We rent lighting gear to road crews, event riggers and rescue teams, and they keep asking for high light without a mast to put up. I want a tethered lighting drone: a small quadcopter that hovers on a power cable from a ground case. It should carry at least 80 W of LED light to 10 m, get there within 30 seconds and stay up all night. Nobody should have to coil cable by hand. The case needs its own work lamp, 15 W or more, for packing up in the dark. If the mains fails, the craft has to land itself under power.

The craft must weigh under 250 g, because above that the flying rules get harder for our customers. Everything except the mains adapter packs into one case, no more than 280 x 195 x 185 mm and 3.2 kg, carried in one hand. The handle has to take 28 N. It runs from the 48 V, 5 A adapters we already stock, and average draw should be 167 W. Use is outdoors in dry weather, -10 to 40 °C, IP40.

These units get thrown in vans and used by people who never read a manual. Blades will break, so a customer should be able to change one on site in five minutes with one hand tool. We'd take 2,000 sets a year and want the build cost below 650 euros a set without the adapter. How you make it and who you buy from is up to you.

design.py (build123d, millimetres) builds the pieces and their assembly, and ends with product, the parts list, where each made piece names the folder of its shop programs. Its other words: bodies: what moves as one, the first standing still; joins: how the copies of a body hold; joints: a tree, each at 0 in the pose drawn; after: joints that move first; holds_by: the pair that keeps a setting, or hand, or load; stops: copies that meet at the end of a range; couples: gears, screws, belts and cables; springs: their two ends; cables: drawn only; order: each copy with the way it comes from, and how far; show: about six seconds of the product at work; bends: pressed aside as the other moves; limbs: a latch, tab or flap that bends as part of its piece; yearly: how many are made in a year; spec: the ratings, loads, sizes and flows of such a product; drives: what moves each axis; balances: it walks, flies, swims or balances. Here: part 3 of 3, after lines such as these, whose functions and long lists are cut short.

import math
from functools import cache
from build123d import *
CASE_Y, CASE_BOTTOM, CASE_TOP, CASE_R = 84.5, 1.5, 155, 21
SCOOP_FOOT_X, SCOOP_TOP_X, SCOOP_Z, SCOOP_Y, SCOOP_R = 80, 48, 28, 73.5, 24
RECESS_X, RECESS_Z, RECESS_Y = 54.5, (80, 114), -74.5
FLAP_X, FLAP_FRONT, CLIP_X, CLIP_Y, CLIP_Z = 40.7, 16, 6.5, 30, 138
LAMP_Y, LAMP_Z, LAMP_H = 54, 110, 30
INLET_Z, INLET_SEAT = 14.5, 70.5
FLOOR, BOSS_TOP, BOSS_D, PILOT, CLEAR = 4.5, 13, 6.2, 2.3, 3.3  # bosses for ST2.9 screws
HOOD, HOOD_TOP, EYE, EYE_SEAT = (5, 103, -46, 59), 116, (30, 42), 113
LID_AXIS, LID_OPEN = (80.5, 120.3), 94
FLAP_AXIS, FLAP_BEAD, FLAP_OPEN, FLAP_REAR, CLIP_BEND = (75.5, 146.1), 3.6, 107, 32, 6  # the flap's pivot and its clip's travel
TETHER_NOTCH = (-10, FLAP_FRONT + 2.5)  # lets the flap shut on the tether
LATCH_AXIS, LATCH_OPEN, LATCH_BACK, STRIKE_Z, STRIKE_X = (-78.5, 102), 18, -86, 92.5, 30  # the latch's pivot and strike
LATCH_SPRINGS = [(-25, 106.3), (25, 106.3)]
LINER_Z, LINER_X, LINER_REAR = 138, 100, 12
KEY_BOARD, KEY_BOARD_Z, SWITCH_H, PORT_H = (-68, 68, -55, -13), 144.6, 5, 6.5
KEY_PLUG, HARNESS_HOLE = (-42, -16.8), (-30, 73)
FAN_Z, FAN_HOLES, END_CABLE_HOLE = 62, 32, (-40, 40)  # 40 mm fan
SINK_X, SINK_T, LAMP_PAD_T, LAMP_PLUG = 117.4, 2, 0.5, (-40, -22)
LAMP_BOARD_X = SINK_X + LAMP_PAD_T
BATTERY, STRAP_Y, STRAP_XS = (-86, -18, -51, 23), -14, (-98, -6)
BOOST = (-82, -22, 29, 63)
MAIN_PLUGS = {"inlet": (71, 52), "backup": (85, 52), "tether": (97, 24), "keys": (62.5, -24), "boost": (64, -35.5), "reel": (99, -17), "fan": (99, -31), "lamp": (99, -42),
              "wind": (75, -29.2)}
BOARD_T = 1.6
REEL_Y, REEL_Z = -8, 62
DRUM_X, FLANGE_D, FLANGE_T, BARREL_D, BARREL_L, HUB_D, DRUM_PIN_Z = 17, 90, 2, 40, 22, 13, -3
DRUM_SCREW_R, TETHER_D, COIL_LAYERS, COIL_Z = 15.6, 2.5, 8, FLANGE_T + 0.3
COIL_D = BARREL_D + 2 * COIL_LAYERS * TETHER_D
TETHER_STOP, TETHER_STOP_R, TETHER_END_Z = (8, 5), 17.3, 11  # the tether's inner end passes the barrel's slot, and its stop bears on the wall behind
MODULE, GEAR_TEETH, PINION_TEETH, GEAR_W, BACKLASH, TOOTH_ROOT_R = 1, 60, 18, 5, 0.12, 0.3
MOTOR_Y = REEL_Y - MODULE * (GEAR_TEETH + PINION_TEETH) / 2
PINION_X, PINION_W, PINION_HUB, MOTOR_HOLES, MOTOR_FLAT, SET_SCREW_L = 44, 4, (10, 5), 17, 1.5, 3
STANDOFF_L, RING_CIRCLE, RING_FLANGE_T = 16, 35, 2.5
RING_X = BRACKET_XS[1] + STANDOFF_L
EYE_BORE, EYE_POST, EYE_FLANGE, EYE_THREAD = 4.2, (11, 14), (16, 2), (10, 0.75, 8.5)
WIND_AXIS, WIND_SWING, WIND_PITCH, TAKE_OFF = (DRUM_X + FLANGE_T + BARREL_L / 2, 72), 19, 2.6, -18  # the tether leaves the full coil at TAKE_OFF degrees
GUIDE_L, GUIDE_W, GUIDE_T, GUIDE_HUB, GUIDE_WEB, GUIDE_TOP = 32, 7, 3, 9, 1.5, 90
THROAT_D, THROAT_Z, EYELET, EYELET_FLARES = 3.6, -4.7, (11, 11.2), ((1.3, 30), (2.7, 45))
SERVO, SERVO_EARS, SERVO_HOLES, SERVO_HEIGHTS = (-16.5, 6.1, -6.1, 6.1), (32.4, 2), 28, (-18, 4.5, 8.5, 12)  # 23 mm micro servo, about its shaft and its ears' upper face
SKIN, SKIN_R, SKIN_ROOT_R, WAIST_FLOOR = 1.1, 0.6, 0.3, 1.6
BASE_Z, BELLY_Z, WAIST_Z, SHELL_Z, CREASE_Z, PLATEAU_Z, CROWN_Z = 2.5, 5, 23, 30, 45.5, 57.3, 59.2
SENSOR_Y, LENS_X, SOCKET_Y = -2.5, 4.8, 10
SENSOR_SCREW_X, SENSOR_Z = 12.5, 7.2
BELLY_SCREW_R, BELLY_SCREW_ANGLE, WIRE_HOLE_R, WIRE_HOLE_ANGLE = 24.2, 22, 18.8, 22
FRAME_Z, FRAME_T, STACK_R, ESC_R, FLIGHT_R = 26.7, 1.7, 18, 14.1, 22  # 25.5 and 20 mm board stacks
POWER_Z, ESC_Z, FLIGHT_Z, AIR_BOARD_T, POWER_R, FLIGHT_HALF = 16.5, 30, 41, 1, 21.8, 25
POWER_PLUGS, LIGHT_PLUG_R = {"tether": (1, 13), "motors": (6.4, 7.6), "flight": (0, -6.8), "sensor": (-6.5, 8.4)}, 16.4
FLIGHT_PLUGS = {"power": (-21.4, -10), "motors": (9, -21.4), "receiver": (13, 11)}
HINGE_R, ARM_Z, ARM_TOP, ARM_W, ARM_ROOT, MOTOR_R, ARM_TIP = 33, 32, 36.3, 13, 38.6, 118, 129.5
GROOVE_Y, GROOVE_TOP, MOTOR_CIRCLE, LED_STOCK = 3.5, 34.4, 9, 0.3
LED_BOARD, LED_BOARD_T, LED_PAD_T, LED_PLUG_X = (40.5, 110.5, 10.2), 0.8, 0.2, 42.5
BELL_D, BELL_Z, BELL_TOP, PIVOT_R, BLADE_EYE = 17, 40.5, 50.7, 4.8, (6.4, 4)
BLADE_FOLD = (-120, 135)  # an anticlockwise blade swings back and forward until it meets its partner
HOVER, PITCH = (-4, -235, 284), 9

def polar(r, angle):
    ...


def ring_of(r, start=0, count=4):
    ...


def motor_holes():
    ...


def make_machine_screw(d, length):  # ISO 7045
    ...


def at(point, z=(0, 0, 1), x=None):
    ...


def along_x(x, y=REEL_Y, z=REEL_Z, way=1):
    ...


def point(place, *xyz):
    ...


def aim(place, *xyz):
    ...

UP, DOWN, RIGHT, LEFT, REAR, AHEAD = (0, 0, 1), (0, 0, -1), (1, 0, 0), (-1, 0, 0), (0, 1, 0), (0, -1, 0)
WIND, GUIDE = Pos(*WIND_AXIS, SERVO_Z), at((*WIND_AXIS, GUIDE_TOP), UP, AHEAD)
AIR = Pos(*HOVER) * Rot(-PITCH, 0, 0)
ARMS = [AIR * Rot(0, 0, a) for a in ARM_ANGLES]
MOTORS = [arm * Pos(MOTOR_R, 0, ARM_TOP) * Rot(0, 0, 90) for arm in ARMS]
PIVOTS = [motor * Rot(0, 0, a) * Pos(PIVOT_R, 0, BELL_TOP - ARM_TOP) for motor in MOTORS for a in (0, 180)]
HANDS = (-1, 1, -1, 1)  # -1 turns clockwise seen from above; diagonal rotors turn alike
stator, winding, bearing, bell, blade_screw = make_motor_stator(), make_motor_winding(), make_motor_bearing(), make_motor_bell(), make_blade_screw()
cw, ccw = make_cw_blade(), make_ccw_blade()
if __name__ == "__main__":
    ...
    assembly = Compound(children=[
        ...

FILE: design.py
        *[place * winding for place in MOTORS],  # Motor winding
        *[place * Pos(0, 0, z) * bearing for place in MOTORS for z in (1.5, 9.1)],  # Motor bearing
        *[place * bell for place in MOTORS],  # Motor bell
        *[place * at((*p, GROOVE_TOP), DOWN) * make_machine_screw(2, 4) for place in ARMS for p in motor_holes()],  # Motor screw
        *[place * Pos(0, 0, 0.05) * cw for k, place in enumerate(PIVOTS) if HANDS[k // 2] < 0],  # CW blade
        *[place * Pos(0, 0, 0.05) * ccw for k, place in enumerate(PIVOTS) if HANDS[k // 2] > 0],  # CCW blade
        *[place * blade_screw for place in PIVOTS],  # Blade screw
    ])


# ---- Product
def copies(name, *numbers):
    return [f"{name}-{k}" for k in numbers]


def every(name, count):
    return copies(name, *range(1, count + 1))


def share(name, arm, each):
    """The copies of a piece that belong to one arm."""
    return copies(name, *range(each * arm + 1, each * (arm + 1) + 1))


def blade_copy(k):
    return f"{'CW' if HANDS[k // 2] < 0 else 'CCW'} blade-{2 * (k // 4) + k % 2 + 1}"


def made(folder, material, finish, **more):
    return {"folder": folder, "material": material, "finish": finish, **more}


def unit(name, grams, finish, material="steel", **more):
    return {"bought": name, "grams": grams, "finish": finish, "material": material, **more}


def thread(male, d, pitch, start, end):
    return {"male": male, "d": d, "pitch": pitch, "from": list(start), "to": list(end)}


def put(names, way=None, travel=20, **more):
    return {"put": [names] if isinstance(names, str) else names, **({"from": list(way), "travel": travel} if way else {}), **more}


def group(name, *steps):
    return {"group": name, "steps": list(steps)}


def route(body, place, *spots):
    """Points of a cable on one body, each (x, y, z) or (x, y, z, direction)."""
    return [[body, point(place, *s[:3]), *([aim(place, *s[3])] if len(s) > 3 else [])] for s in spots]


def cable(d, colour, *routes):
    return {"d": d, "finish": colour + " rubber", "through": [p for r in routes for p in r]}


def main_plug(name, height=6, by=0):
    return MAIN_PLUGS[name][0], MAIN_PLUGS[name][1] + by, BOSS_TOP + BOARD_T + height, DOWN


WHITE, DARK, SILVER = "#ececec plastic", "#2a2a2c plastic", "#b4b6b8 paint"
MOTOR = "brushless outrunner motor 1404, 1800 rpm/V, 15 V 60 W, sensorless"
GEARMOTOR = "DC gear motor 25 mm, 12 V 5 W, 10:1, 550 rpm, 0.035 N m, with Hall encoder and suppression capacitors"
WIND_SERVO = "micro servo 23 x 12 mm with metal gears, ball bearing and potentiometer, 5 V, 0.15 N m and 0.4 A at stall, 0.12 s for 60 degrees"
SLIP_RING, REEL_BEARING = "capsule slip ring 22 mm, 2 x 10 A", "flanged ball bearing F688ZZ 8x16x5"
ST29, ST22, ST17 = ({"bought": f"TAPPING {size}"} for size in ("2.9x9.5", "2.2x6.5", "1.7x5"))
HERE, AIR_UP, AIR_DOWN = Pos(0, 0, 0), aim(AIR, *UP), aim(AIR, *DOWN)
MOTOR_PARTS = [[f"Motor stator-{k + 1}", f"Motor winding-{k + 1}", *share("Motor bearing", k, 2)] for k in range(4)]
POWER_TOP, FLIGHT_TOP, TETHER_OUT = POWER_Z + AIR_BOARD_T, FLIGHT_Z + AIR_BOARD_T, (TETHER_NOTCH[0], FLAP_FRONT + 2.2, CASE_TOP - 1)

product = {
    "name": "Tethered lighting quadcopter drone with ground case",
    "yearly": 2000,
    "pieces": {
        "Lower shell": made("lower_shell", "PC-ABS", WHITE),
        "Plain end cap": made("plain_cap", "PC-ABS", WHITE),
        "Lamp end cap": made("lamp_cap", "PC-ABS", WHITE),
        "Deck": made("deck", "ABS", "#c8c8c8 plastic"),
        "Lid": made("lid", "PC-ABS", WHITE),
        "Lid inner cover": made("lid_liner", "ABS", "#9a9a9a plastic"),
        "Tether flap": made("flap", "PC-ABS", WHITE),
        "Latch": made("latch", "PC", "#ff9416 plastic"),
        "Latch spring": made("latch_spring", "stainless steel 304", "stainless steel"),
        "Lid hinge": made("hinge", "aluminium 6063-T6", "aluminium"),
        "Handle": made("handle", "TPU", "black rubber"),  # 95 Shore A
        "Handle anchor": made("handle_anchor", "PA6-GF30", DARK),
        "Keypad": made("keypad", "silicone", "#cfcfcf plastic"),
        "Lamp lens": made("lamp_lens", "PC", "clear"),
        "Lamp heat sink": made("lamp_sink", "aluminium 5052-H32", "aluminium"),
        "Battery strap": made("battery_strap", "galvanised steel DX51D", "zinc steel"),
        "Idle bracket": made("idle_bracket", "galvanised steel DX51D", "zinc steel"),
        "Motor bracket": made("motor_bracket", "galvanised steel DX51D", "zinc steel"),
        "Reel shaft": made("reel_shaft", "stainless steel 303", "stainless steel"),
        "Drum": made("drum", "PA6-GF30", DARK),
        "Drum gear": made("drum_gear", "PA6-GF30", DARK),
        "Pinion": made("pinion", "brass C360", "brass"),
        "Guide eye": made("guide_eye", "aluminium 6061-T6", "aluminium", threads=[thread(True, *EYE_THREAD[:2], (0, 0, -1.5), (0, 0, -EYE_THREAD[2]))]),
        "Level wind guide": made("wind_guide", "acetal (POM)", DARK),
        "Main board": made("main_board", "FR4", "green plastic"),
        "Key board": made("key_board", "FR4", "green plastic"),
        "Lamp board": made("lamp_board", "FR4", "white plastic"),
        "Upper shell": made("upper_shell", "PC-ABS", WHITE),
        "Waist shell": made("waist", "PC-ABS", WHITE),
        "Belly housing": made("belly", "PC-ABS", "#dcdcdc plastic"),
        "Bottom cover": made("bottom_cover", "PC-ABS", "#c8c8c8 plastic"),
        "USB cap": made("usb_cap", "silicone", "#9a9a9a plastic"),
        "Centre frame": made("frame", "PA6-GF30", DARK),
        "Detent spring": made("detent_spring", "stainless spring steel 301", "stainless steel", flexible=True),
        "Heat spreader": made("heat_spreader", "aluminium 5052-H32", "aluminium"),
        "Arm": made("arm", "aluminium A380", SILVER),
        "Light cover": made("light_cover", "PC", "clear"),
        "CW blade": made("cw_blade", "PA6-GF30", DARK),
        "CCW blade": made("ccw_blade", "PA6-GF30", DARK),
        "LED board": made("led_board", "FR4", "white plastic"),
        "Power board": made("power_board", "FR4", "green plastic"),
        "Flight board": made("flight_board", "FR4", "green plastic"),
        **{name: ST29 for name in ("Cap screw", "Board screw", "Bracket screw", "Drum screw", "Deck screw", "Anchor screw", "Inner cover screw")},
        **{name: ST22 for name in ("Heat sink screw", "Key board screw", "Servo screw")},
        **{name: ST17 for name in ("Shell screw", "Bottom cover screw", "Power board screw", "Controller screw", "Detent screw", "Flight board screw", "Sensor screw")},
        # Motor, gearmotor, slip ring and set screws take thread lock; those in hinges, light covers and the level wind guide a nylon patch, which spares the plastic
        **{name: {"bought": "ISO7045 M3x6"} for name in ("Gearmotor screw", "Standoff screw", "Slip ring screw", "Hinge screw")},
        **{name: {"bought": size} for name, size in {
            "Fan screw": "TAPPING 3.9x13", "Strap screw": "TAPPING 2.9x8", "Belly screw": "TAPPING 1.7x10", "Light cover screw": "ISO7045 M1.6x5", "Motor screw": "ISO7045 M2x4", "Guide screw": "ISO7045 M2x4",
            "Pinion set screw": "ISO4026 M3x3", "Guide eye nut": "ISO4035 M10x0.75", "Shaft clip": "DIN6799 7", "Drum pin": "ISO2338 2x12", "Foot": "FOOT 12x2"}.items()},  # the eye's nut is a fine-thread panel nut of ISO 4035's sizes
        **{name: unit(f"knurled hinge pin {size}, hardened stainless steel 420", grams, "stainless steel", "stainless steel")
           for name, size, grams in (("Lid pin", "2.5 x 40", 1.5), ("Latch pin", "2 x 10", 0.24), ("Flap pin", "2 x 10", 0.24), ("Arm pin", "2 x 14", 0.34))},
        "Lid stop pin": unit("coiled spring pin 2.5 x 40 to ISO 8750, stainless", 1.1, "stainless steel", "stainless steel"),
        "Harness grommet": unit("split grommet for a 10 mm hole in a 2.5 mm panel, bore 2.5", 0.6, "black rubber", "rubber"),
        "Status light pipe": unit("light pipe 2.4 x 9 with crush ribs", 0.05, "clear", "PC"),
        "Vent mesh": unit("self-adhesive filter mesh 112 x 42, 0.5 mm openings", 1, "black plastic", "fabric"),
        "Lamp thermal pad": unit("self-adhesive thermal pad 108 x 40 x 0.5, 3 W/mK", 5, "grey rubber", "silicone"),
        "LED thermal pad": unit("self-adhesive thermal pad 54 x 10 x 0.2, 3 W/mK", 0.3, "grey rubber", "silicone"),
        # The sleeves are shrunk on their leads and bedded in the arm's openings with silicone adhesive
        "Lead sleeve": unit("adhesive-lined heat-shrink sleeve 3.2 mm", 0.02, "black rubber", "rubber"),
        "Motor lead sleeve": unit("heat-shrink sleeve 4.8 mm", 0.02, "black rubber", "rubber"),
        "Fan": unit("axial fan 40 x 10, 12 V 1 W", 15, "black plastic", "plastic"),
        "Power inlet": unit("panel connector M8, 2 poles, 60 V 8 A", 6, "nickel", "brass", threads=[thread(True, 8, 0.75, (0, 0, 0), (0, 0, -8))]),
        "Inlet nut": unit("panel nut M8x0.75", 1, "nickel", "brass", threads=[thread(False, 8, 0.75, (0, 0, 0), (0, 0, 2.5))]),
        "Battery": unit("lithium-ion battery pack 4 x 18650, 14.8 V 2.5 Ah, with protection board and thermistor", 195, "blue plastic", "plastic"),
        "Battery pad": unit("self-adhesive foam pad 56 x 16 x 4", 0.6, "black rubber", "foam"),
        "Boost converter": unit("boost converter and charger module, 12-17 V to 42 V, 200 W, fused, with enable input and heat sink", 60, "aluminium", "aluminium"),
        "Reel bearing outer ring": unit(REEL_BEARING, 3, "steel"),
        "Reel bearing inner ring": unit(REEL_BEARING, 1.4, "steel"),
        "Wound tether": unit("tether cable 2 x 20 AWG concentric, aramid core, XLPE 125 C, 2.5 mm x 12 m, 5 A", 150, "#dcdcd6 plastic", "cable"),
        "Tether stop": unit("crimp stop for 2.5 mm cable with aramid core, 8 x 5, 100 N", 0.6, "aluminium", "aluminium"),
        "Reel gearmotor": unit(GEARMOTOR, 85, "steel", threads=[thread(False, 3, 0.5, (0, s * MOTOR_HOLES / 2, 0), (0, s * MOTOR_HOLES / 2, 5)) for s in (-1, 1)]),
        "Reel gearmotor shaft": unit(GEARMOTOR, 3, "steel"),
        "Level wind servo": unit(WIND_SERVO, 12, "black plastic", "plastic"),
        "Level wind servo shaft": unit(WIND_SERVO, 1.5, "steel", threads=[thread(False, 2, 0.4, (0, 0, SERVO_HEIGHTS[3]), (0, 0, SERVO_HEIGHTS[3] - 4.5))]),
        "Standoff": unit("hexagon spacer M3 x 16, tapped at both ends", 2.8, "brass", "brass", threads=[thread(False, 3, 0.5, (0, 0, a), (0, 0, b)) for a, b in ((0, 6), (STANDOFF_L, STANDOFF_L - 6))]),
        "Slip ring": unit(SLIP_RING, 20, "black plastic", "plastic"),
        "Slip ring rotor": unit(SLIP_RING, 10, "brass", "brass"),
        "Coupling sleeve": unit("silicone tube 6.4 x 11.2, 60 Shore A, 9 long", 0.7, "grey rubber", "silicone"),
        "Laser and flow sensor": unit("laser range and optical flow module, 5 V 0.3 W, UART", 2.5, "black plastic", "plastic"),
        "Tether socket": unit("circular panel socket M6, 2 poles, 60 V 5 A", 1.5, "blackened steel", "brass", threads=[thread(True, 6, 0.5, (0, 0, 0), (0, 0, 4.5)), thread(False, 4, 0.5, (0, 0, -0.8), (0, 0, 3.6))]),
        "Socket nut": unit("panel nut M6x0.5", 0.4, "nickel", "brass", threads=[thread(False, 6, 0.5, (0, 0, 0), (0, 0, 2))]),
        "Tether plug": unit("circular locking plug, 2 poles, 60 V 5 A", 1.2, "#3c3c3c plastic", "brass", threads=[thread(True, 4, 0.5, (0, 0, -0.8), (0, 0, 2.8))]),
        "Step-down converter": unit("DC-DC converter module 36-60 V to 15 V, 150 W", 9, "black plastic", "plastic"),
        "Motor controller": unit("four-in-one brushless motor controller, 20 x 20 mm holes, 17 V, 4 x 12 A", 6, "black plastic", "FR4"),
        "RTK receiver and antenna": unit("RTK GNSS receiver module with 25 mm ceramic patch antenna and I2C compass, 5 V 0.4 W", 16, "#c9b28a plastic", "ceramic"),
        "Motor stator": unit(MOTOR, 4, "steel", threads=[thread(False, 2, 0.4, (*p, 0), (*p, 2.6)) for p in ring_of(MOTOR_CIRCLE / 2)]),
        "Motor winding": unit(MOTOR, 2, "copper", "copper"),
        "Motor bearing": unit(MOTOR, 0.2, "steel"),
        "Motor bell": unit(MOTOR, 5.5, "aluminium", threads=[thread(False, 2, 0.4, (s * PIVOT_R, 0, BELL_TOP - ARM_TOP), (s * PIVOT_R, 0, BELL_TOP - ARM_TOP - 2.4)) for s in (-1, 1)]),
        "Blade screw": unit("shoulder screw M2, shoulder 2.8 x 3.15, with thread lock", 0.28, "steel", threads=[thread(True, 2, 0.4, (0, 0, 0), (0, 0, -2.2))]),
    },
    "bodies": {
        "case": ["Lower shell-1"],
        "lid": ["Lid-1", "Handle-1", "Keypad-1", "Key board-1", "Lid inner cover-1", *every("Lid pin", 2), *every("Handle anchor", 2), *every("Anchor screw", 2), *every("Key board screw", 4),
                *every("Inner cover screw", 6), *every("Latch pin", 2), *every("Latch spring", 2), *every("Flap pin", 2)],
        "latch": ["Latch-1"],
        "flap": ["Tether flap-1"],
        "reel": ["Reel shaft-1", "Drum-1", "Drum pin-1", "Drum gear-1", "Wound tether-1", "Tether stop-1", "Slip ring rotor-1", "Coupling sleeve-1", *every("Drum screw", 3), *every("Shaft clip", 2), *every("Reel bearing inner ring", 2)],
        "pinion": ["Pinion-1", "Reel gearmotor shaft-1", "Pinion set screw-1"],
        "level wind": ["Level wind guide-1", "Level wind servo shaft-1", "Guide screw-1"],
        "aircraft": [*(f"{name}-1" for name in ("Centre frame", "Waist shell", "Upper shell", "Belly housing", "Bottom cover", "USB cap", "Status light pipe", "Laser and flow sensor", "Tether socket", "Socket nut", "Tether plug",
                                                "Power board", "Step-down converter", "Heat spreader", "Motor controller", "Detent spring", "Flight board", "RTK receiver and antenna")),
                     *(c for name in ("Shell screw", "Belly screw", "Bottom cover screw", "Power board screw", "Controller screw", "Detent screw", "Flight board screw", "Arm pin") for c in every(name, 4)),
                     *every("Sensor screw", 2)],
        **{f"arm {k + 1}": [f"Arm-{k + 1}", f"Lead sleeve-{k + 1}", f"Motor lead sleeve-{k + 1}", f"LED thermal pad-{k + 1}", f"LED board-{k + 1}", f"Light cover-{k + 1}", *share("Light cover screw", k, 2), *share("Motor screw", k, 4), *MOTOR_PARTS[k]] for k in range(4)},
        **{f"rotor {k + 1}": [f"Motor bell-{k + 1}", *share("Blade screw", k, 2)] for k in range(4)},
        **{f"blade {k + 1}": [blade_copy(k)] for k in range(8)},
    },
    "joins": [  # feet, mesh and pads are self-adhesive; hinge pins hold by their knurls
        *([foot, "Lower shell-1", "glue"] for foot in every("Foot", 4)),
        ["Vent mesh-1", "Lamp end cap-1", "glue"], ["Battery pad-1", "Battery strap-1", "glue"], ["Lamp board-1", "Lamp thermal pad-1", "glue"], ["Lamp thermal pad-1", "Lamp heat sink-1", "glue"],
        *([f"Lid stop pin-{k}", f"Lid hinge-{k}", "press"] for k in (1, 2)), *([f"{name}-{k}", f"Arm-{k}", "glue"] for name in ("LED thermal pad", "Lead sleeve", "Motor lead sleeve") for k in range(1, 5)),
        ["Reel bearing outer ring-1", "Idle bracket-1", "press"], ["Reel bearing outer ring-2", "Motor bracket-1", "press"],
        ["Drum pin-1", "Reel shaft-1", "press"], ["Tether stop-1", "Wound tether-1", "crimp"], ["Coupling sleeve-1", "Reel shaft-1", "press"], ["Coupling sleeve-1", "Slip ring rotor-1", "press"],
        *([pin, "Lid-1", "press"] for pin in every("Lid pin", 2) + every("Flap pin", 2)), *([pin, "Lid inner cover-1", "press"] for pin in every("Latch pin", 2)),
        *([pin, "Centre frame-1", "press"] for pin in every("Arm pin", 4)), ["USB cap-1", "Belly housing-1", "press"], ["Step-down converter-1", "Power board-1", "solder"],
        ["Status light pipe-1", "Belly housing-1", "press"], ["Harness grommet-1", "Deck-1", "snap"], ["Heat spreader-1", "Step-down converter-1", "glue"], ["RTK receiver and antenna-1", "Upper shell-1", "glue"],
    ],
    "joints": [
        {"name": "reel", "type": "hinge", "on": "case", "moves": "reel", "at": [DRUM_X, REEL_Y, REEL_Z], "axis": RIGHT},
        {"name": "reel pinion", "type": "hinge", "on": "case", "moves": "pinion", "at": [PINION_X, MOTOR_Y, REEL_Z], "axis": RIGHT},
        {"name": "level wind", "type": "hinge", "on": "case", "moves": "level wind", "at": [*WIND_AXIS, GUIDE_TOP - GUIDE_WEB], "axis": UP, "range": [-WIND_SWING, WIND_SWING]},
        {"name": "lid", "type": "hinge", "on": "case", "moves": "lid", "at": [0, *LID_AXIS], "axis": LEFT, "range": [0, LID_OPEN], "after": {"latch": LATCH_OPEN}},
        {"name": "latch", "type": "hinge", "on": "lid", "moves": "latch", "at": [0, *LATCH_AXIS], "axis": LEFT, "range": [0, LATCH_OPEN]},
        {"name": "flap", "type": "hinge", "on": "lid", "moves": "flap", "at": [0, *FLAP_AXIS], "axis": LEFT, "range": [0, FLAP_OPEN], "after": {"flap clip": CLIP_BEND}},
        # The aircraft doesn't hang on its tether: it flies above the eye and draws the tether up. A cord's length counts downward, so its climb to 10 m is negative
        {"name": "climb", "type": "cord", "on": "case", "moves": "aircraft", "at": [*EYE, EYE_SEAT + EYE_POST[1]], "range": [HOVER[2] - 10000, 0]},
        *({"name": f"fold {k + 1}", "type": "hinge", "on": "aircraft", "moves": f"arm {k + 1}", "at": point(arm, HINGE_R, 0, ARM_Z), "axis": aim(arm, *REAR), "range": [0, 90],
           "holds_by": ["Detent spring-1", f"Arm-{k + 1}"]} for k, arm in enumerate(ARMS)),
        *({"name": f"rotor {k + 1}", "type": "hinge", "on": f"arm {k + 1}", "moves": f"rotor {k + 1}", "at": point(motor, 0, 0, 8), "axis": AIR_UP} for k, motor in enumerate(MOTORS)),
        # The blades swing freely on their shoulder screws; centrifugal load holds them out
        *({"name": f"blade {k + 1}", "type": "hinge", "on": f"rotor {k // 2 + 1}", "moves": f"blade {k + 1}", "at": point(pivot, 0, 0, 1.5), "axis": aim(AIR, 0, 0, HANDS[k // 2]),
           "range": BLADE_FOLD, "holds_by": "load"} for k, pivot in enumerate(PIVOTS)),
    ],
    "limbs": [{"name": "flap clip", "of": "Tether flap-1", "box": [[0.8 - CLIP_X, FLAP_FRONT - 1, CLIP_Z + 3], [CLIP_X - 0.8, FLAP_FRONT + 4, CASE_TOP + 0.5]], "at": [0, FLAP_FRONT + 2, CLIP_Z + 3],
               "axis": LEFT, "range": [0, CLIP_BEND]}],
    "stops": [
        {"joint": "lid", "at": 0, "between": ["Lid-1", "Lower shell-1"]}, {"joint": "lid", "at": LID_OPEN, "between": ["Lid-1", "Lid stop pin-1"]},
        *({"joint": "latch", "at": a, "between": ["Latch-1", "Lid inner cover-1"]} for a in (0, LATCH_OPEN)),
        *({"joint": "flap", "at": a, "between": ["Tether flap-1", "Lid-1"]} for a in (0, FLAP_OPEN)),
        *({"joint": f"blade {k + 1}", "at": a, "between": [blade_copy(k), blade_copy(k ^ 1)]} for k in range(8) for a in BLADE_FOLD),
        *({"joint": f"fold {k}", "at": 0, "between": [f"Arm-{k}", "Centre frame-1"]} for k in range(1, 5)),
        *({"joint": f"fold {k}", "at": 90, "between": [f"Light cover-{k}", "Waist shell-1"]} for k in range(1, 5)),
    ],
    "couples": [
        {"follows": "reel pinion", "drive": "reel", "ratio": -GEAR_TEETH / PINION_TEETH, "between": ["Pinion-1", "Drum gear-1"]},
        {"follows": "climb", "drive": "reel", "ratio": -math.pi * COIL_D / 360, "drum": "Wound tether-1"},  # the outer layer's; the coil shrinks as it pays out
    ],
    "bends": [["Detent spring-1", arm] for arm in every("Arm", 4)],
    "springs": [{"copy": f"Latch spring-{k + 1}", "from": ["latch", [x, LATCH_BACK, z]], "to": ["lid", [x, RECESS_Y, z]]} for k, (x, z) in enumerate(LATCH_SPRINGS)],
    "drives": [
        {"joint": "reel", "by": ["Reel gearmotor-1", "Reel gearmotor shaft-1"], "rated": 0.1, "peak": 0.25, "speed": 900},
        {"joint": "level wind", "by": ["Level wind servo-1", "Level wind servo shaft-1"], "rated": 0.04, "peak": 0.15, "speed": 300},
        *({"joint": f"rotor {k}", "by": [f"Motor stator-{k}", f"Motor bell-{k}"], "rated": 0.015, "peak": 0.035, "speed": 72000} for k in range(1, 5)),
    ],
    "balances": True,  # the aircraft flies; the case stands on its four feet
    # Rails and loads
    # 48 V 5 A: adapter > inlet > main board (fuse, reverse diode, tether switch) > slip ring > tether > socket > power board
    # 14.8 V 12 A: battery > boost converter, which also charges it; armed in flight, its 42 V takes over through a diode on the main board; below 42 V the aircraft puts its light out and lands
    # 12 V 1.5 A: main board > reel gearmotor (H bridge with current sense, limited to 0.05 N m at the drum; its encoder in the same lead) and fan; 5 V for controller and key board
    # 5 V 0.4 A: main board > level wind servo, with its position signal in the same lead; it moves the guide one pitch for each turn of the drum
    # 48 V 0.4 A: main board (lamp switch) > lamp board.  44 V 4 x 0.56 A: power board (current sense, and a light switch for each opposite pair) > LED boards; each has its constant-current sink
    # 15 V 10 A: step-down converter > power board (bulk capacitors, clamp) > motor controller > motors, three phases in each lead
    # 5 V 0.5 A: power board > flight board > RTK receiver, and > laser and flow sensor
    # Emergency stop: power and takeoff keys held together open the tether switch; there is no stop button of its own
    # A lead of several cores is drawn as one round cable
    "cables": [
        cable(TETHER_D, "#dcdcd6", route("case", along_x(WIND_AXIS[0]) * Rot(0, 0, TAKE_OFF), (COIL_D / 2 - 0.5, 0, 0, REAR)), route("level wind", GUIDE, (GUIDE_L, 0, THROAT_Z, UP)),
              route("case", HERE, (*EYE, EYE_SEAT - 12, UP), (*EYE, EYE_SEAT + EYE_POST[1], UP), (12, 41, 139, LEFT), (-10, 30, 141, (-0.2, -1, 0.2))),
              route("lid", HERE, (*TETHER_OUT, (0.6, 0, 1)), (-3.4, 11, 168.5, (0.12, -1, 0.7)), (-2.4, -20, 184, (0, -1, 0.47))),
              route("aircraft", AIR, (0.5, SOCKET_Y + 40, -34, (0, -1, 0.42)), (0, SOCKET_Y, -1.8, UP))),
        cable(1.8, "#dcdcd6", route("reel", along_x(DRUM_X), (TETHER_STOP[1] - TETHER_STOP_R, 0, TETHER_END_Z, RIGHT), (-7, 0, 12, (1, 0, 0.3)), (0, 0, 19.5, UP), (0, 0, RING_X - DRUM_X, UP))),
        cable(3, "red", route("case", HERE, (RING_X + 22, REEL_Y, REEL_Z - 4, (1, 0, -0.6)), (101, REEL_Y + 12, 46, (0, 1, -0.8)), main_plug("tether", 10))),
        cable(2.4, "grey", route("case", HERE, (99, MOTOR_Y + 10.4, REEL_Z - 6, (0, 1, -0.6)), main_plug("reel"))),
        *(cable(1.2, colour, route("case", WIND, (SERVO[1], 1.3 * s, SERVO_HEIGHTS[0] + 3, RIGHT)),
                route("case", Pos(1.5 * s, 0), (66, 60, 55, (0.6, -1, -0.4)), (75, 20, 34, AHEAD), (75, -16, 33, AHEAD)), route("case", Pos(2.5 * s, 0), main_plug("wind", 7)))
          for s, colour in ((-1, "red"), (0, "black"), (1, "orange"))),
        cable(3, "red", route("case", HERE, (0, SCOOP_Y - 13, INLET_Z, AHEAD), (-1, 51, 21, UP), (9, 64, 30, (1, 0.3, 0.2)), (55, 64, 37, RIGHT), main_plug("inlet", 10))),
        *(cable(2.2, colour, route("case", HERE, (BATTERY[0] + 10 + by, BATTERY[3], 19, (0, 1, 0.6)), (BOOST[0] + 3 + by, 36, 26, REAR), (BOOST[0] + 5 + by, 47, BOSS_TOP + BOARD_T, DOWN)))
          for by, colour in ((-1.5, "red"), (1.5, "black"))),
        cable(3.5, "black", route("case", HERE, (BOOST[1] - 1, 42, BOSS_TOP + 7, RIGHT), (-4, 46, 24, (1, 0.5, 0.3)), (6, 59, 36, (0.6, 0.3, 1)), (20, 60, 44, RIGHT), (66, 58, 44, RIGHT), main_plug("backup", 10))),
        cable(1.8, "grey", route("case", HERE, (BOOST[1] - 1, 38.5, BOSS_TOP + 7, RIGHT), (-3, 42, 26, (1, 0.6, 0.4)), (4.5, 55, 39, (0.2, 0.5, 1)), (20, 60, 48, RIGHT), (54, 60, 48, RIGHT), (67, 40, 40, AHEAD),
                                 (66, -24, 34, AHEAD), main_plug("boost"))),
        *(cable(1.5, colour, route("case", HERE, (LAMP_BOARD_X, LAMP_PLUG[0] + 2.1 * s, LAMP_Z + LAMP_PLUG[1], LEFT), (112.3, LAMP_PLUG[0] + 2 * s, 81, DOWN), (112.5, END_CABLE_HOLE[0] + s, 50, DOWN),
                                   (107, END_CABLE_HOLE[0] - 1.2 + s, END_CABLE_HOLE[1], LEFT), main_plug("lamp", by=s))) for s, colour in ((-1, "red"), (1, "black"))),
        cable(1.5, "black", route("case", HERE, (112, -20, 51, AHEAD), (107, END_CABLE_HOLE[0] + 2.5, END_CABLE_HOLE[1], LEFT), main_plug("fan"))),
        cable(2.5, "grey", route("lid", HERE, (KEY_PLUG[0], KEY_PLUG[1] + 2, KEY_BOARD_Z + 2, REAR), (HARNESS_HOLE[0], LINER_REAR, 146, REAR), (HARNESS_HOLE[0], 52, 144, (0.1, 1, -0.2))),
              route("case", HERE, (-16, 71, 132, (1, 0.2, -0.7)), (-5, 73, 119, DOWN), (-18, 73, 110, LEFT), (*HARNESS_HOLE, 99, DOWN), (*HARNESS_HOLE, 80, DOWN), (0, 72, 54, RIGHT), (56, 68, 52, RIGHT), (64, 40, 36, AHEAD), (63, -10, 32, AHEAD), main_plug("keys", 4))),
        # Each arm's three phases and two light wires are drawn as two bundles
        *(cable(1.7, "black", route(f"arm {k + 1}", arm, (MOTOR_R - 3.4, GROOVE_Y, ARM_TOP + 2.5, (-0.4, 0, -1)), (108.5, GROOVE_Y, 33.3, LEFT), (47.5, GROOVE_Y, 33.3, LEFT), (40.5, 0.75, 33.3, LEFT),
                                  (37, 0.8, 33.7, LEFT)),
                route("aircraft", arm, (31.5, 0.8, 34.2, LEFT), (25, 2.6, 34.2, (-1, 0.8, 0)), (18.5, 9.5, 34.2, LEFT), (11.5, 4, ESC_Z + 2.6, (-0.2, -1, -0.3)))) for k, arm in enumerate(ARMS)),
        *(cable(1.4, "red", route(f"arm {k + 1}", arm, (LED_PLUG_X, -1, ARM_Z + 0.1, (-1, 0, 0.8)), (37, -0.9, 33.7, LEFT)),
                route("aircraft", arm, (31.5, -0.9, 34.2, LEFT), (24, -3, 34.2, (-1, -0.7, 0)), (16.5, -5.5, 33, (-0.3, -0.6, -1)), (17.4, -7.3, FRAME_Z + 0.6, DOWN),
                      (*polar(LIGHT_PLUG_R, WIRE_HOLE_ANGLE - 45), POWER_TOP + 3, DOWN))) for k, arm in enumerate(ARMS)),
        *(cable(1.3, colour, route("aircraft", AIR, (s, SOCKET_Y, BASE_Z + 6.5, UP), (POWER_PLUGS["tether"][0] + 2.3 * s, POWER_PLUGS["tether"][1], POWER_Z, UP))) for s, colour in ((-1, "red"), (1, "black"))),
        *(cable(2, colour, route("aircraft", AIR, (POWER_PLUGS["motors"][0] + 2.4 * s, POWER_PLUGS["motors"][1], POWER_TOP, UP), (2 + 2 * s, 3, ESC_Z, UP))) for s, colour in ((1, "red"), (-1, "black"))),
        cable(1.2, "white", route("aircraft", AIR, (-7, SENSOR_Y + 3, SENSOR_Z + 1, REAR), (*POWER_PLUGS["sensor"], POWER_Z - 3, UP))),
        cable(0.9, "white", route("aircraft", AIR, (*POWER_PLUGS["flight"], POWER_TOP + 3, UP), (-10, -3, 24.2, LEFT), (-22, 0, 25.6, LEFT), (-27, -1, 30, UP),
                                  (-28.3, FLIGHT_PLUGS["power"][1], FLIGHT_Z - 1, UP), (-FLIGHT_HALF + 1, FLIGHT_PLUGS["power"][1], FLIGHT_TOP + 1.6, RIGHT))),
        cable(1.2, "white", route("aircraft", AIR, (5, -12, ESC_Z + 1.5, (0, -1, 0.3)), (7, -24, 35.5, (0.2, -1, 0.7)), (FLIGHT_PLUGS["motors"][0], -28.5, FLIGHT_Z, UP),
                                  (FLIGHT_PLUGS["motors"][0], 1 - FLIGHT_HALF, FLIGHT_TOP + 1.6, REAR))),
        cable(1.2, "white", route("aircraft", AIR, (8.5, 8.5, CROWN_Z - SKIN - 7.9, DOWN), (*FLIGHT_PLUGS["receiver"], FLIGHT_TOP + 3, DOWN))),
    ],
    "order": [
        put("Lower shell-1"), put(every("Foot", 4), DOWN, 5), put("Fan-1", RIGHT), put(every("Fan screw", 4), LEFT, 15),
        group("lamp", put("Lamp end cap-1"), put(["Lamp lens-1", "Vent mesh-1"], LEFT), put("Lamp board-1", LEFT), put("Lamp thermal pad-1", LEFT), put("Lamp heat sink-1", LEFT), put(every("Heat sink screw", 4), LEFT, 12)),
        put("@lamp", RIGHT), put("Plain end cap-1", LEFT), put(copies("Cap screw", 1, 3), RIGHT, 12), put(copies("Cap screw", 2, 4), LEFT, 12),
        put("Power inlet-1", REAR, 30), put("Inlet nut-1", AHEAD, 12),
        put(["Battery-1", "Boost converter-1"], UP, 160), put("Main board-1", path=[[0, 0, 12], [-2, 0, 0], [0, 0, 150]]),
        put("Battery pad-1", UP, 140), put("Battery strap-1", UP, 150), put(every("Strap screw", 2) + every("Board screw", 8), UP, 12),
        group("idle side", put("Idle bracket-1"), put(["Reel bearing outer ring-1", "Reel bearing inner ring-1"], LEFT, 8)),
        group("drive side", put("Motor bracket-1"), put(["Reel bearing outer ring-2", "Reel bearing inner ring-2"], RIGHT, 8), put(["Reel gearmotor-1", "Reel gearmotor shaft-1"], RIGHT),
              put(every("Gearmotor screw", 2), LEFT, 10), put("Pinion-1", LEFT, 14), put("Pinion set screw-1", (0, *polar(1, 180 / PINION_TEETH)), 5), put(every("Standoff", 3), RIGHT, 6),
              put(every("Standoff screw", 3), LEFT, 8)),
        group("reel", put("Reel shaft-1"), put("Drum-1", LEFT, 45), put("Drum pin-1", AHEAD, 14), put("Tether stop-1", RIGHT), put("Drum gear-1", RIGHT, 30), put(every("Drum screw", 3), RIGHT, 12),
              put("Wound tether-1", in_place="wound"), put("@idle side", LEFT, 25), put("@drive side", RIGHT, 30), put(every("Shaft clip", 2), AHEAD, 12), put("Coupling sleeve-1", RIGHT),
              put(["Slip ring-1", "Slip ring rotor-1"], RIGHT, 12), put(every("Slip ring screw", 3), RIGHT, 8)),
        put("@reel", UP, 150), put(every("Bracket screw", 4), UP, 150),
        group("level wind", put(["Level wind servo-1", "Level wind servo shaft-1"]), put("Level wind guide-1", UP, 8), put("Guide screw-1", UP, 6)),
        group("deck", put("Deck-1"), put(["Guide eye-1", *every("Lid hinge", 2)], UP, 15), put("Guide eye nut-1", DOWN, 10), put(every("Hinge screw", 4), DOWN, 8),
              put("Lid stop pin-1", LEFT, 40), put("Lid stop pin-2", RIGHT, 40), put("Harness grommet-1", UP, 6), put("@level wind", DOWN, 25), put(every("Servo screw", 2), DOWN, 25)),
        put("@deck", UP, 150), put(every("Deck screw", 6), UP, 95), put(copies("Cap screw", 5, 7), RIGHT, 12), put(copies("Cap screw", 6, 8), LEFT, 12),
        group("latch", put("Lid inner cover-1"), put(every("Latch spring", 2), AHEAD, 10), put("Latch-1", AHEAD, 15), put("Latch pin-1", LEFT, 12), put("Latch pin-2", RIGHT, 12)),
        group("lid", put("Lid-1"), put("Handle-1", UP, 10), put(every("Handle anchor", 2), UP, 15), put(every("Anchor screw", 2), DOWN, 12), put("Keypad-1", DOWN), put("Key board-1", DOWN),
              put(every("Key board screw", 4), DOWN, 8), put("Tether flap-1", path=[[0, 1, 1], [0, 0, 25]]), put("Flap pin-1", LEFT, 11), put("Flap pin-2", RIGHT, 11), put("@latch", DOWN, 60), put(every("Inner cover screw", 6), DOWN, 12)),
        put("@lid", path=[[0, -2.5, 0], [0, 0, 70]]),
        # The lid's pins go in through the open flap
        *(put(f"Lid pin-{k + 1}", path=[[-s * (FLAP_X + 0.5), 0, 0], [0, -16, 0], [0, 0, 40]], aside={"Tether flap-1": [0, 0, 60], "flap clip": [0, 0, 60]}) for k, s in enumerate((-1, 1))),

        *(group(f"arm {k + 1}", put(f"Arm-{k + 1}"), put(f"Motor lead sleeve-{k + 1}", AIR_UP, 8), put([*MOTOR_PARTS[k], f"Motor bell-{k + 1}"], AIR_UP, 10), put(share("Motor screw", k, 4), AIR_DOWN, 8), put([f"LED thermal pad-{k + 1}", f"Lead sleeve-{k + 1}"], AIR_DOWN, 8),
                put(f"LED board-{k + 1}", AIR_DOWN, 8), put(f"Light cover-{k + 1}", AIR_DOWN, 10), put(share("Light cover screw", k, 2), AIR_DOWN, 8)) for k in range(4)),
        group("power", put("Power board-1"), put("Step-down converter-1", AIR_DOWN, 8)),
        group("belly", put("Bottom cover-1"), put("Tether socket-1", AIR_DOWN, 10), put("Socket nut-1", AIR_UP, 8), put("Laser and flow sensor-1", AIR_UP, 10), put(every("Sensor screw", 2), AIR_UP, 6),
              put("Belly housing-1", AIR_UP, 10), put(every("Bottom cover screw", 4), AIR_DOWN, 8)),
        group("top", put("Upper shell-1"), put("RTK receiver and antenna-1", AIR_DOWN, 30)),
        group("aircraft", put("Centre frame-1"), *(step for k, arm in enumerate(ARMS) for step in (put(f"@arm {k + 1}", aim(arm, *RIGHT), 12), put(f"Arm pin-{k + 1}", aim(arm, *AHEAD), 15))),
              put("Waist shell-1", AIR_DOWN, 15), put("@power", AIR_DOWN, 10), put(every("Power board screw", 4), AIR_DOWN, 6), put("Heat spreader-1", AIR_DOWN, 6), put("@belly", AIR_DOWN, 20),
              put(every("Belly screw", 4), AIR_UP, 14), put("USB cap-1", aim(AIR, *RIGHT), 5), put("Status light pipe-1", aim(AIR, *REAR), 12),
              put("Motor controller-1", AIR_UP, 15), put(every("Controller screw", 4), AIR_UP, 12),
              put("Detent spring-1", AIR_UP, 8), put(every("Detent screw", 4), AIR_UP, 8), put("Flight board-1", AIR_UP, 5), put(every("Flight board screw", 4), AIR_UP, 6), put("@top", AIR_UP, 20),
              put(every("Shell screw", 4), AIR_DOWN, 8), put([blade_copy(k) for k in range(8)], AIR_UP, 8), put(every("Blade screw", 8), AIR_UP, 8), put("Tether plug-1", AIR_DOWN, 6)),
        put("@aircraft", UP, 20),
    ],
    "show": [
        {"move": {"flap clip": CLIP_BEND}, "seconds": 0.1},
        {"move": {"flap": FLAP_OPEN}, "seconds": 0.6},
        {"move": {**{f"rotor {k + 1}": 1440 * hand for k, hand in enumerate(HANDS)}, "reel": 360, "level wind": math.degrees(math.asin(WIND_PITCH / GUIDE_L))}, "seconds": 1.6, "steady": True},
        {"light": True, "move": {f"rotor {k + 1}": 2520 * hand for k, hand in enumerate(HANDS)}, "seconds": 1.2, "steady": True},
        {"move": {**{f"rotor {k + 1}": 3600 * hand for k, hand in enumerate(HANDS)}, "reel": 0, "level wind": 0}, "seconds": 1.3, "steady": True},
        {"move": {"flap": 0, "latch": LATCH_OPEN, **{f"blade {k + 1}": 88 * HANDS[k // 2] * (-1) ** k for k in range(8)}}, "seconds": 0.5},
        {"move": {"lid": LID_OPEN, **{f"fold {k}": 90 for k in range(1, 5)}}, "seconds": 1.2},
    ],
    "spec": {"grams": 2791, "volts": 48, "watts": 167, "ip": 40, "use": "outdoor", "celsius": [-10, 40],  # 241 g aircraft and 2550 g case
             "loads": [{"on": "Handle-1", "newtons": 28, "way": UP}]},
}
